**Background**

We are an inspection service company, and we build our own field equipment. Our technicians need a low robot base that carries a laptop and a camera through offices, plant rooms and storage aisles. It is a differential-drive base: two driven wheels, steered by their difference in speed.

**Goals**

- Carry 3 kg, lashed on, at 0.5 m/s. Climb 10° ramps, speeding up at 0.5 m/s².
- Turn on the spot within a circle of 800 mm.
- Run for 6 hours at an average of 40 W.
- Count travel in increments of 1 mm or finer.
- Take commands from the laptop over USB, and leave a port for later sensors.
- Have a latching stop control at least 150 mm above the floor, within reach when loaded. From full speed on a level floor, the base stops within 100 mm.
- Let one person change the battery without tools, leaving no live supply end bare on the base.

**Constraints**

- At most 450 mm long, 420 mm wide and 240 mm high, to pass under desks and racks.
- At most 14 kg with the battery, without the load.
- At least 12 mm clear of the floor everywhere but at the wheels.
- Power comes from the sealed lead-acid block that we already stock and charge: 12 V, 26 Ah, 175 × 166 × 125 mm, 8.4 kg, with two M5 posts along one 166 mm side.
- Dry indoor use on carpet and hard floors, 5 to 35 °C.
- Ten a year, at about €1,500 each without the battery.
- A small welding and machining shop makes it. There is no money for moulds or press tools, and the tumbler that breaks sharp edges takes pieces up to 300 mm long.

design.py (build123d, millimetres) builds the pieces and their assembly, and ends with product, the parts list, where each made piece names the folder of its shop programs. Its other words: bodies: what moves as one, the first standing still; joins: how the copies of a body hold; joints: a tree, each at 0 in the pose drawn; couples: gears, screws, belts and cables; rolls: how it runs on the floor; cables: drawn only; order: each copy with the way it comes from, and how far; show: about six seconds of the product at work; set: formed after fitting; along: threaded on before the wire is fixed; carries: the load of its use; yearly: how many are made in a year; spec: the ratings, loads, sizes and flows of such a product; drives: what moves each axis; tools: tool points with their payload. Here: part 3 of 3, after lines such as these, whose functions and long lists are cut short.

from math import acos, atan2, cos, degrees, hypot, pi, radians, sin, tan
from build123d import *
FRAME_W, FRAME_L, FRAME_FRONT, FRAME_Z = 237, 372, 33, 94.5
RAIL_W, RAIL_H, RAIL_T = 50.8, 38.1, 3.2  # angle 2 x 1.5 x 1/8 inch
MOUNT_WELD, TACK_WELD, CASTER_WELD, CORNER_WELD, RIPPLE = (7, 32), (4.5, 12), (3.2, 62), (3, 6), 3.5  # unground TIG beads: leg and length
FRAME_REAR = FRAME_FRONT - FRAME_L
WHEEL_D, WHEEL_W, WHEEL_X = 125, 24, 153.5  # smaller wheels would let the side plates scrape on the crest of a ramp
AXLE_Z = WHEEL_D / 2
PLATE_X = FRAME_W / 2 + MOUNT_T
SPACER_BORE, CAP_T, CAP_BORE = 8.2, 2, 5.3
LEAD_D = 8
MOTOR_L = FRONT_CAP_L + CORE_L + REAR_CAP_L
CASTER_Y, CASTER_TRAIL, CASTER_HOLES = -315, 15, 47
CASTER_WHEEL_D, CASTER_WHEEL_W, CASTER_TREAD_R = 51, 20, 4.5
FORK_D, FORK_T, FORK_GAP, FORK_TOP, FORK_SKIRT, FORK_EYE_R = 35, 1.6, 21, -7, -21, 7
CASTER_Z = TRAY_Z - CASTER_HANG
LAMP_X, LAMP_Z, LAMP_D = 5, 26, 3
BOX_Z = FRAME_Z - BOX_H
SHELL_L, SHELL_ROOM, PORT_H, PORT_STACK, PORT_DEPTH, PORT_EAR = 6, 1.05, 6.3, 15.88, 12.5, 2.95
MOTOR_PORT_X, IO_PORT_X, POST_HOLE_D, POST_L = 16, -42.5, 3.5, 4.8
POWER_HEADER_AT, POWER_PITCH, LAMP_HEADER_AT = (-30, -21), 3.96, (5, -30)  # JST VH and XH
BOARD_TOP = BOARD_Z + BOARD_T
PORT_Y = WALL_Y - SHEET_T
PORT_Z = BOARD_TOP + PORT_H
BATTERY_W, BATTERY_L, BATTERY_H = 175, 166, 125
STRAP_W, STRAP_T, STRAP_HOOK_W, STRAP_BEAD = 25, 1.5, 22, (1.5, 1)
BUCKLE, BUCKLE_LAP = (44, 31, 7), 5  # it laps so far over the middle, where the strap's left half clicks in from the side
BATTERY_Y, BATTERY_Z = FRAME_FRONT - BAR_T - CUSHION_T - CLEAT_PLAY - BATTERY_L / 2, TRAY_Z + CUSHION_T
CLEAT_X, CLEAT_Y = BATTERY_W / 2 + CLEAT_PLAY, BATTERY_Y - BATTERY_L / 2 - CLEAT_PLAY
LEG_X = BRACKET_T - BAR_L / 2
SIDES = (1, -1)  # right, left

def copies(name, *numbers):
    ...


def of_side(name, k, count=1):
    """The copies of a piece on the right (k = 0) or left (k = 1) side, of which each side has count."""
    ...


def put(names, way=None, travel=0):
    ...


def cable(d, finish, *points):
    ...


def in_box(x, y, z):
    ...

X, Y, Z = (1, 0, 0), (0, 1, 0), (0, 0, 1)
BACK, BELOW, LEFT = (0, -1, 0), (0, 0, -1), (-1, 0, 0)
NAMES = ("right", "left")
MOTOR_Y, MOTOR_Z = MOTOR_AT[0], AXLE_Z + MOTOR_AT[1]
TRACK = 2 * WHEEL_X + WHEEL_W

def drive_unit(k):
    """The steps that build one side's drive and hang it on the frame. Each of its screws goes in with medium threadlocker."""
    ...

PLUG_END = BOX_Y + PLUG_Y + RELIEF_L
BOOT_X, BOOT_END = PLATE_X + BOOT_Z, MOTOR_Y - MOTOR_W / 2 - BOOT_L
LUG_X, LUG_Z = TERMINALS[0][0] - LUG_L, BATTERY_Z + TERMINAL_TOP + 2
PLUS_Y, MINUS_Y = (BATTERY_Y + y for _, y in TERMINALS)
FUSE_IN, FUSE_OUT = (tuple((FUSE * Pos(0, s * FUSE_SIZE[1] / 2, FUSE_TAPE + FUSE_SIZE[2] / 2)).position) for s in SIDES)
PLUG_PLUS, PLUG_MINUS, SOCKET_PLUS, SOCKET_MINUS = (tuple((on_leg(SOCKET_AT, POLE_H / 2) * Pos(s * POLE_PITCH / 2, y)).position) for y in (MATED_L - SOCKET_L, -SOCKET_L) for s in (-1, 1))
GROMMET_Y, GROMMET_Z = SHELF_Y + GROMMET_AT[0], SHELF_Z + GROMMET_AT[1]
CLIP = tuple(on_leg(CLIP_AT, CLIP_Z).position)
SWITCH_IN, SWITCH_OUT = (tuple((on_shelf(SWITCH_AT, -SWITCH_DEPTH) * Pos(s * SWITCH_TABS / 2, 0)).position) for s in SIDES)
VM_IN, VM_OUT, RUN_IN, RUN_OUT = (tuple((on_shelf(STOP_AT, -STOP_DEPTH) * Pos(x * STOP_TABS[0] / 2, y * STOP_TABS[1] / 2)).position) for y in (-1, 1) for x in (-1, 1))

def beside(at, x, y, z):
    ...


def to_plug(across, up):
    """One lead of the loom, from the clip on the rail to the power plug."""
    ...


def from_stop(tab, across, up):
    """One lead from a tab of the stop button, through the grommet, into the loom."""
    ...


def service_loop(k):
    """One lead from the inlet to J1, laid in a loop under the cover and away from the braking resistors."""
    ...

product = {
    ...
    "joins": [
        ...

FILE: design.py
        ["Post boot-1", "Battery terminal-1", "press"],
        ["Minus boot-1", "Battery terminal-2", "press"],
        # The strap's halves hook into the cleats; the buckle is sewn to the right half, and the left one clicks into it
        *[[f"Battery strap-{k + 1}", f"Battery cleat-{k + 1}", "snap"] for k in range(2)],
        ["Strap buckle-1", "Battery strap-1", "glue"],
        ["Strap buckle-1", "Battery strap-2", "snap"],
    ],
    "joints": [
        *[{"name": f"{name} wheel", "type": "hinge", "on": "frame", "moves": f"{name} wheel", "at": [s * TRACK / 2, 0, AXLE_Z], "axis": X} for s, name in zip(SIDES, NAMES)],
        *[{"name": f"{name} rotor", "type": "hinge", "on": "frame", "moves": f"{name} rotor", "at": [s * (PLATE_X - MOTOR_L / 2), MOTOR_Y, MOTOR_Z], "axis": X} for s, name in zip(SIDES, NAMES)],
        {"name": "caster swivel", "type": "hinge", "on": "frame", "moves": "caster fork", "at": [0, CASTER_Y, CASTER_Z + FORK_TOP], "axis": Z},
        {"name": "caster wheel", "type": "hinge", "on": "caster fork", "moves": "caster wheel", "at": [0, CASTER_Y + CASTER_TRAIL, CASTER_WHEEL_D / 2], "axis": X},
    ],
    "couples": [{"follows": f"{name} rotor", "drive": f"{name} wheel", "between": of_side("Motor pulley", k) + of_side("Wheel pulley", k), "belt": f"Belt-{k + 1}"} for k, name in enumerate(NAMES)],
    # Through 4 : 1 at 95%, on 12 V: 4.2 N m holding, 2.7 N m up to 0.37 m/s, and at least 1.6 N m at 0.5 m/s, which is 460 degrees a second.
    # Speeding up at 0.5 m/s2 with the payload takes 0.44 N m on carpet, and 1.25 N m up a ramp of 10 degrees.
    # The belt may work at 120 N. It carries 49 N at the rated torque and 88 N when the tyre slips; only a jammed wheel brings it to 128 N.
    # Without power the windings brake it with 29 N at 0.5 m/s and 37 N at 0.25 m/s: it stops in 60 mm on the level, and creeps down that ramp at 0.07 m/s.
    "drives": [{"joint": f"{name} wheel", "by": of_side("Motor stator", k) + of_side("Motor rotor", k), "rated": 1.6, "peak": 4.2, "speed": 460} for k, name in enumerate(NAMES)],
    "rolls": {"along": Y, "wheels": [["right wheel", "Tyre-1"], ["left wheel", "Tyre-2"], ["caster wheel", "Caster wheel-1"]]},
    "tools": [{"on": "Right rail-1", "at": [0, (FRAME_REAR + CLEAT_Y) / 2, FRAME_Z + RAIL_H], "payload_kg": 3}],  # there is no deck: a load lies across both rails behind the battery, and is lashed round them
    "carries": [{"on": ["Right rail-1", "Left rail-1"], "newtons": 30}],

    # Supply rails, none of them shown. Battery plus passes the 7.5 A fuse, the battery's plug and the main switch; four leads then reach J1 through the power plug and inlet.
    #   VIN   12 V, 4 A on J1.1, through the stop button's first contact.
    #   VM    12 V, 4 A from VIN through the soft start Q20 and Q21, which charges the 1320 uF with 1.3 A in 12 ms, once the contacts are at rest. It alone feeds the four bridges.
    #   Minus returns on J1.2 through Q17 and Q18, which block a reversed battery.
    #   VBAT  12 V, 0.1 A on J1.3, from ahead of the stop button. U1 reads it, to halt on a flat battery.
    #   RUN   12 V, 0.09 A on J1.4, through the stop button's second contact: the coils of the braking relays K1 and K2, which U1 also switches, by Q19.
    #         Without RUN, Q22 shuts the soft start, Q24 pulls the enables of all eight gate drivers low, and U1 sees STOP on its timer's break input: either contact alone cuts the bridges.
    #   USB   data only, through the TVS array U12 at the socket; its VBUS feeds nothing else.
    #   +5V   0.15 A from step-down module U2 on VBAT: sensor socket and regulator U3; it stays on when the stop button is down.
    #   +3V3  0.06 A from U3: controller U1 and lamp.
    # Right motor: bridges Q1 to Q4 and Q13 to Q16, 2.5 A a phase, lower DA-15 socket, right braided lead (four cores of 0.5 mm2).
    # Left motor: bridges Q5 to Q12, 2.5 A a phase, upper DA-15 socket, left braided lead.
    # Stop button, main switch or a blown fuse drop K1 and K2, which lay 1.5 ohms across each phase. These resistors also take what the motors give when the base is pushed.
    # U1 reads VM through a divider, and waits for a new command after a stop. Lamp: twin lead on the header of D2. There are no holding brakes, encoders or fans.
    # Battery leads are 1.5 mm2 and the others 1 mm2, with insulated receptacles on the switches. Those from the inlet to J1 are 165 to 195 long and lie in a loop, so that the cover lifts clear and lies beside the pan while they are plugged in or out.
    "cables": [
        cable(LEAD_D, "black fabric", ((MOTOR_PORT_X, PLUG_END, BOX_Z + PORT_Z), Y), ((34, -56, 62.5), X), ((57, -72, 69.5), (0.5, -0.8, 0.2)), ((68, -104, 74.5), (0.4, -0.9, 0.1)), ((90, -134, 74.5), (0.4, -0.9, 0)),
              ((98, -158, 74.5), (0.35, -0.9, 0)), ((106, -166, 67.5), (0.6, 0, -0.8)), ((108, -157, 59.5), (-0.25, 0.95, -0.2)), ((100, -142, MOTOR_Z), (-0.7, 0.7, 0)), ((BOOT_X, BOOT_END, MOTOR_Z), (-0.3, 1, 0))),
        cable(LEAD_D, "black fabric", ((MOTOR_PORT_X, PLUG_END, BOX_Z + PORT_Z + PORT_STACK), Y), ((-4, -55, 75.5), LEFT), ((-34, -77, 80.5), (-0.8, -0.6, 0.15)), ((-70, -90, 89.5), (-1, -0.3, 0)), ((-103, -102, 89.5), (-0.8, -0.6, 0)),
              ((-104, -121, 80.5), (0.5, -0.6, -0.6)), ((-85, -130, 65.5), (0.7, -0.1, -0.7)), ((-BOOT_X, BOOT_END, MOTOR_Z), Y)),
        cable(3, "red rubber", ((LUG_X, PLUS_Y, LUG_Z), LEFT), ((LUG_X - 13, PLUS_Y + 1, LUG_Z - 14), (0.1, 0.1, -1)), (FUSE_IN, Y)),
        cable(3, "red rubber", (FUSE_OUT, Y), (beside(FUSE_OUT, 1, 12, 12), Z), (beside(PLUG_PLUS, 9, -9, 14), (-0.8, 0.6, 0)), (PLUG_PLUS, BELOW)),
        cable(3, "black rubber", ((LUG_X, MINUS_Y, LUG_Z), LEFT), ((LUG_X - 13, MINUS_Y + 1, LUG_Z - 13), (0, -0.2, -1)), ((LUG_X - 14, MINUS_Y - 10, LUG_Z - 22), BACK), (beside(PLUG_MINUS, 0, 12, 12), BACK), (PLUG_MINUS, BELOW)),
        cable(3, "red rubber", (SOCKET_PLUS, BELOW), (beside(SOCKET_PLUS, 4, -12, -13), (0.3, -1, 0)), ((LEG_X + 14, GROMMET_Y + 12, GROMMET_Z + 1), BACK),
              ((LEG_X + 2, GROMMET_Y, GROMMET_Z + 1.5), LEFT), ((LEG_X - 8, GROMMET_Y, GROMMET_Z + 1.5), LEFT), (SWITCH_IN, Z)),
        cable(3, "black rubber", (SOCKET_MINUS, BELOW), (beside(CLIP, 0, 5, 0), BACK), (beside(CLIP, 0, -5, 0), BACK), *to_plug(0, -1.6)),
        *[cable(1.8, "red rubber", (SWITCH_OUT, BELOW), ((SWITCH_OUT[0] - 3, (SWITCH_OUT[1] + tab[1]) / 2, tab[2] - sag), Y), (tab, Z)) for tab, sag in ((VM_IN, 10), (RUN_IN, 14))],
        cable(1.8, "orange rubber", *from_stop(VM_OUT, 1.9, 0.7)),
        cable(1.8, "yellow rubber", *from_stop(RUN_OUT, 0, 1.5)),
        cable(1.8, "red rubber", *from_stop(RUN_IN, -1.9, 0.7)),
        *[cable(1.8, f"{colour} rubber", *service_loop(k)) for k, colour in enumerate(("orange", "black", "red", "yellow"))],
        *[cable(1, finish, (in_box(LAMP_X + s * 1.25, 5 - PORT_Y, LAMP_Z), Y), (in_box(LAMP_HEADER_AT[0] + s * 1.25, LAMP_HEADER_AT[1], BOARD_TOP + 9.8), BELOW)) for s, finish in zip(SIDES, ("red rubber", "black rubber"))],
    ],
    "order": [
        put(["Right rail-1", "Left rail-1"]),
        put(copies("End bar", 1, 2), Z, 45),
        put("Mount plate-1", X, 15),
        put("Mount plate-2", LEFT, 15),
        put("Caster plate-1", BACK, 60),
        put("Switch bracket-1", Z, 30),
        put(copies("Battery cleat", 1, 2), Z, 45),
        *[put(of_side("Mount weld", k, 2), (s, 0, 0), 15) for k, s in enumerate(SIDES)],
        put(copies("Tack weld", 1, 2) + of_side("Corner weld", 0, 4), BELOW, 15),
        put(["Caster weld-1", *copies("Tack weld", 3, 4)], BACK, 15),
        *[put(of_side("Plate dowel", k, 2), (s, 0, 0), 20) for k, s in enumerate(SIDES)],
        put("Clinch nut-5", LEFT, 10),
        put(["Caster flange-1", "Caster fork-1", "Caster rivet-1", "Caster wheel-1"], BELOW, 20),
        put("Loom clip-1", Z, 45),
        put(copies("Flange rivet", 1, 2) + copies("Clip rivet", 1, 2), BELOW, 80),
        *drive_unit(0),
        *drive_unit(1),
        {"group": "board", "steps": [put("Control board-1"), put(["Motor sockets-1", "Sensor socket-1", "USB socket-1", "Power header-1", "Lamp header-1"], Z, 15)]},
        {"group": "cover", "steps": [put("Controller cover-1"), put(of_side("Clinch nut", 0, 4), BELOW, 55), put("Power inlet-1", Z, 30), put("Panel nut-2", BELOW, 55)]},
        {"group": "controller", "steps": [
            put("Controller pan-1"),
            put(of_side("Standoff", 0, 4), BELOW, 12),
            {"put": ["@board"], "path": [[0, -7, 0], [0, 0, 60]]},
            put(of_side("Jack post", 0, 6), Y, 12),
            put(of_side("Board screw", 0, 4), Z, 50),
            {"put": ["Lamp-1"], "path": [[0, 8, 0], [0, 0, 40]]},
            put("Lamp header plug-1", Z, 45),
            {"put": ["Power header plug-1"], "path": [[-12, 0, 0], [0, 0, 50]]},
            put("@cover", Z, 60),
            put(copies("Case screw", 1, 2), Y, 12),
            put(copies("Case screw", 3, 4), BACK, 12),
            put("Studded pad-1", BELOW, 10)]},
        put("@controller", BELOW, 90),
        put(of_side("Controller screw", 0, 4), Z, 45),
        *[put(of_side("Motor plug", k) + of_side("Motor plug shell", k) + of_side("Thumbscrew", k, 2), Y, 30) for k in (1, 0)],
        put(["Main switch-1", "Stop button-1"], Z, 30),
        put("Panel nut-1", BELOW, 30),
        put(["Grommet-1", "Battery socket-1", "Cable clip-1"], X, 15),
        put("Socket screw-1", X, 20),
        put(copies("Battery pad", 1, 2), Z, 45),
        put(copies("Battery buffer", 1, 2), BACK, 15),
        # The battery gets its leads on the bench, away from the frame.
        {"group": "battery", "steps": [
            put(["Battery case-1", "Battery lid-1", *copies("Battery terminal", 1, 2)]),
            put("Fuse holder-1", LEFT, 20),
            put(copies("Ring lug", 1, 2), Z, 15),
            put(copies("Terminal washer", 1, 2), Z, 15),
            put(copies("Terminal bolt", 1, 2), Z, 20),
            put(["Post boot-1", "Minus boot-1"], Z, 20)]},
        put("@battery", Z, 45),
        {"put": ["Battery strap-1", "Strap buckle-1"], "path": [[6, 0, 0], [0, 0, 60]]},
        {"put": ["Battery strap-2"], "path": [[-6, 0, 0], [0, 0, 60]]},
        put(["Power plug-1", "Battery plug-1"], Z, 45),
    ],
    "show": [
        {"move": {"roll": -300}, "seconds": 1.3},
        {"move": {"roll": -250, "caster swivel": 180}, "seconds": 0.7},
        {"move": {"roll": 300}, "seconds": 2},
        {"move": {"roll": 250, "caster swivel": 0}, "seconds": 0.7},
        {"move": {"roll": 0}, "seconds": 1.3},
    ],
    "spec": {
        "grams": 12000,  # estimated; the pieces as modelled add up to 12.6 kg, of which 4.2 kg is the bare base
        "size": [2 * (WHEEL_X + WHEEL_W + CAP_T + 5), WHEEL_D / 2 - FRAME_REAR + TACK_WELD[0], BATTERY_Z + BATTERY_H + STRAP_T + BUCKLE[2]],
        "volts": 12,
        "watts": 40,
        "run_hours": 6,
    },
}
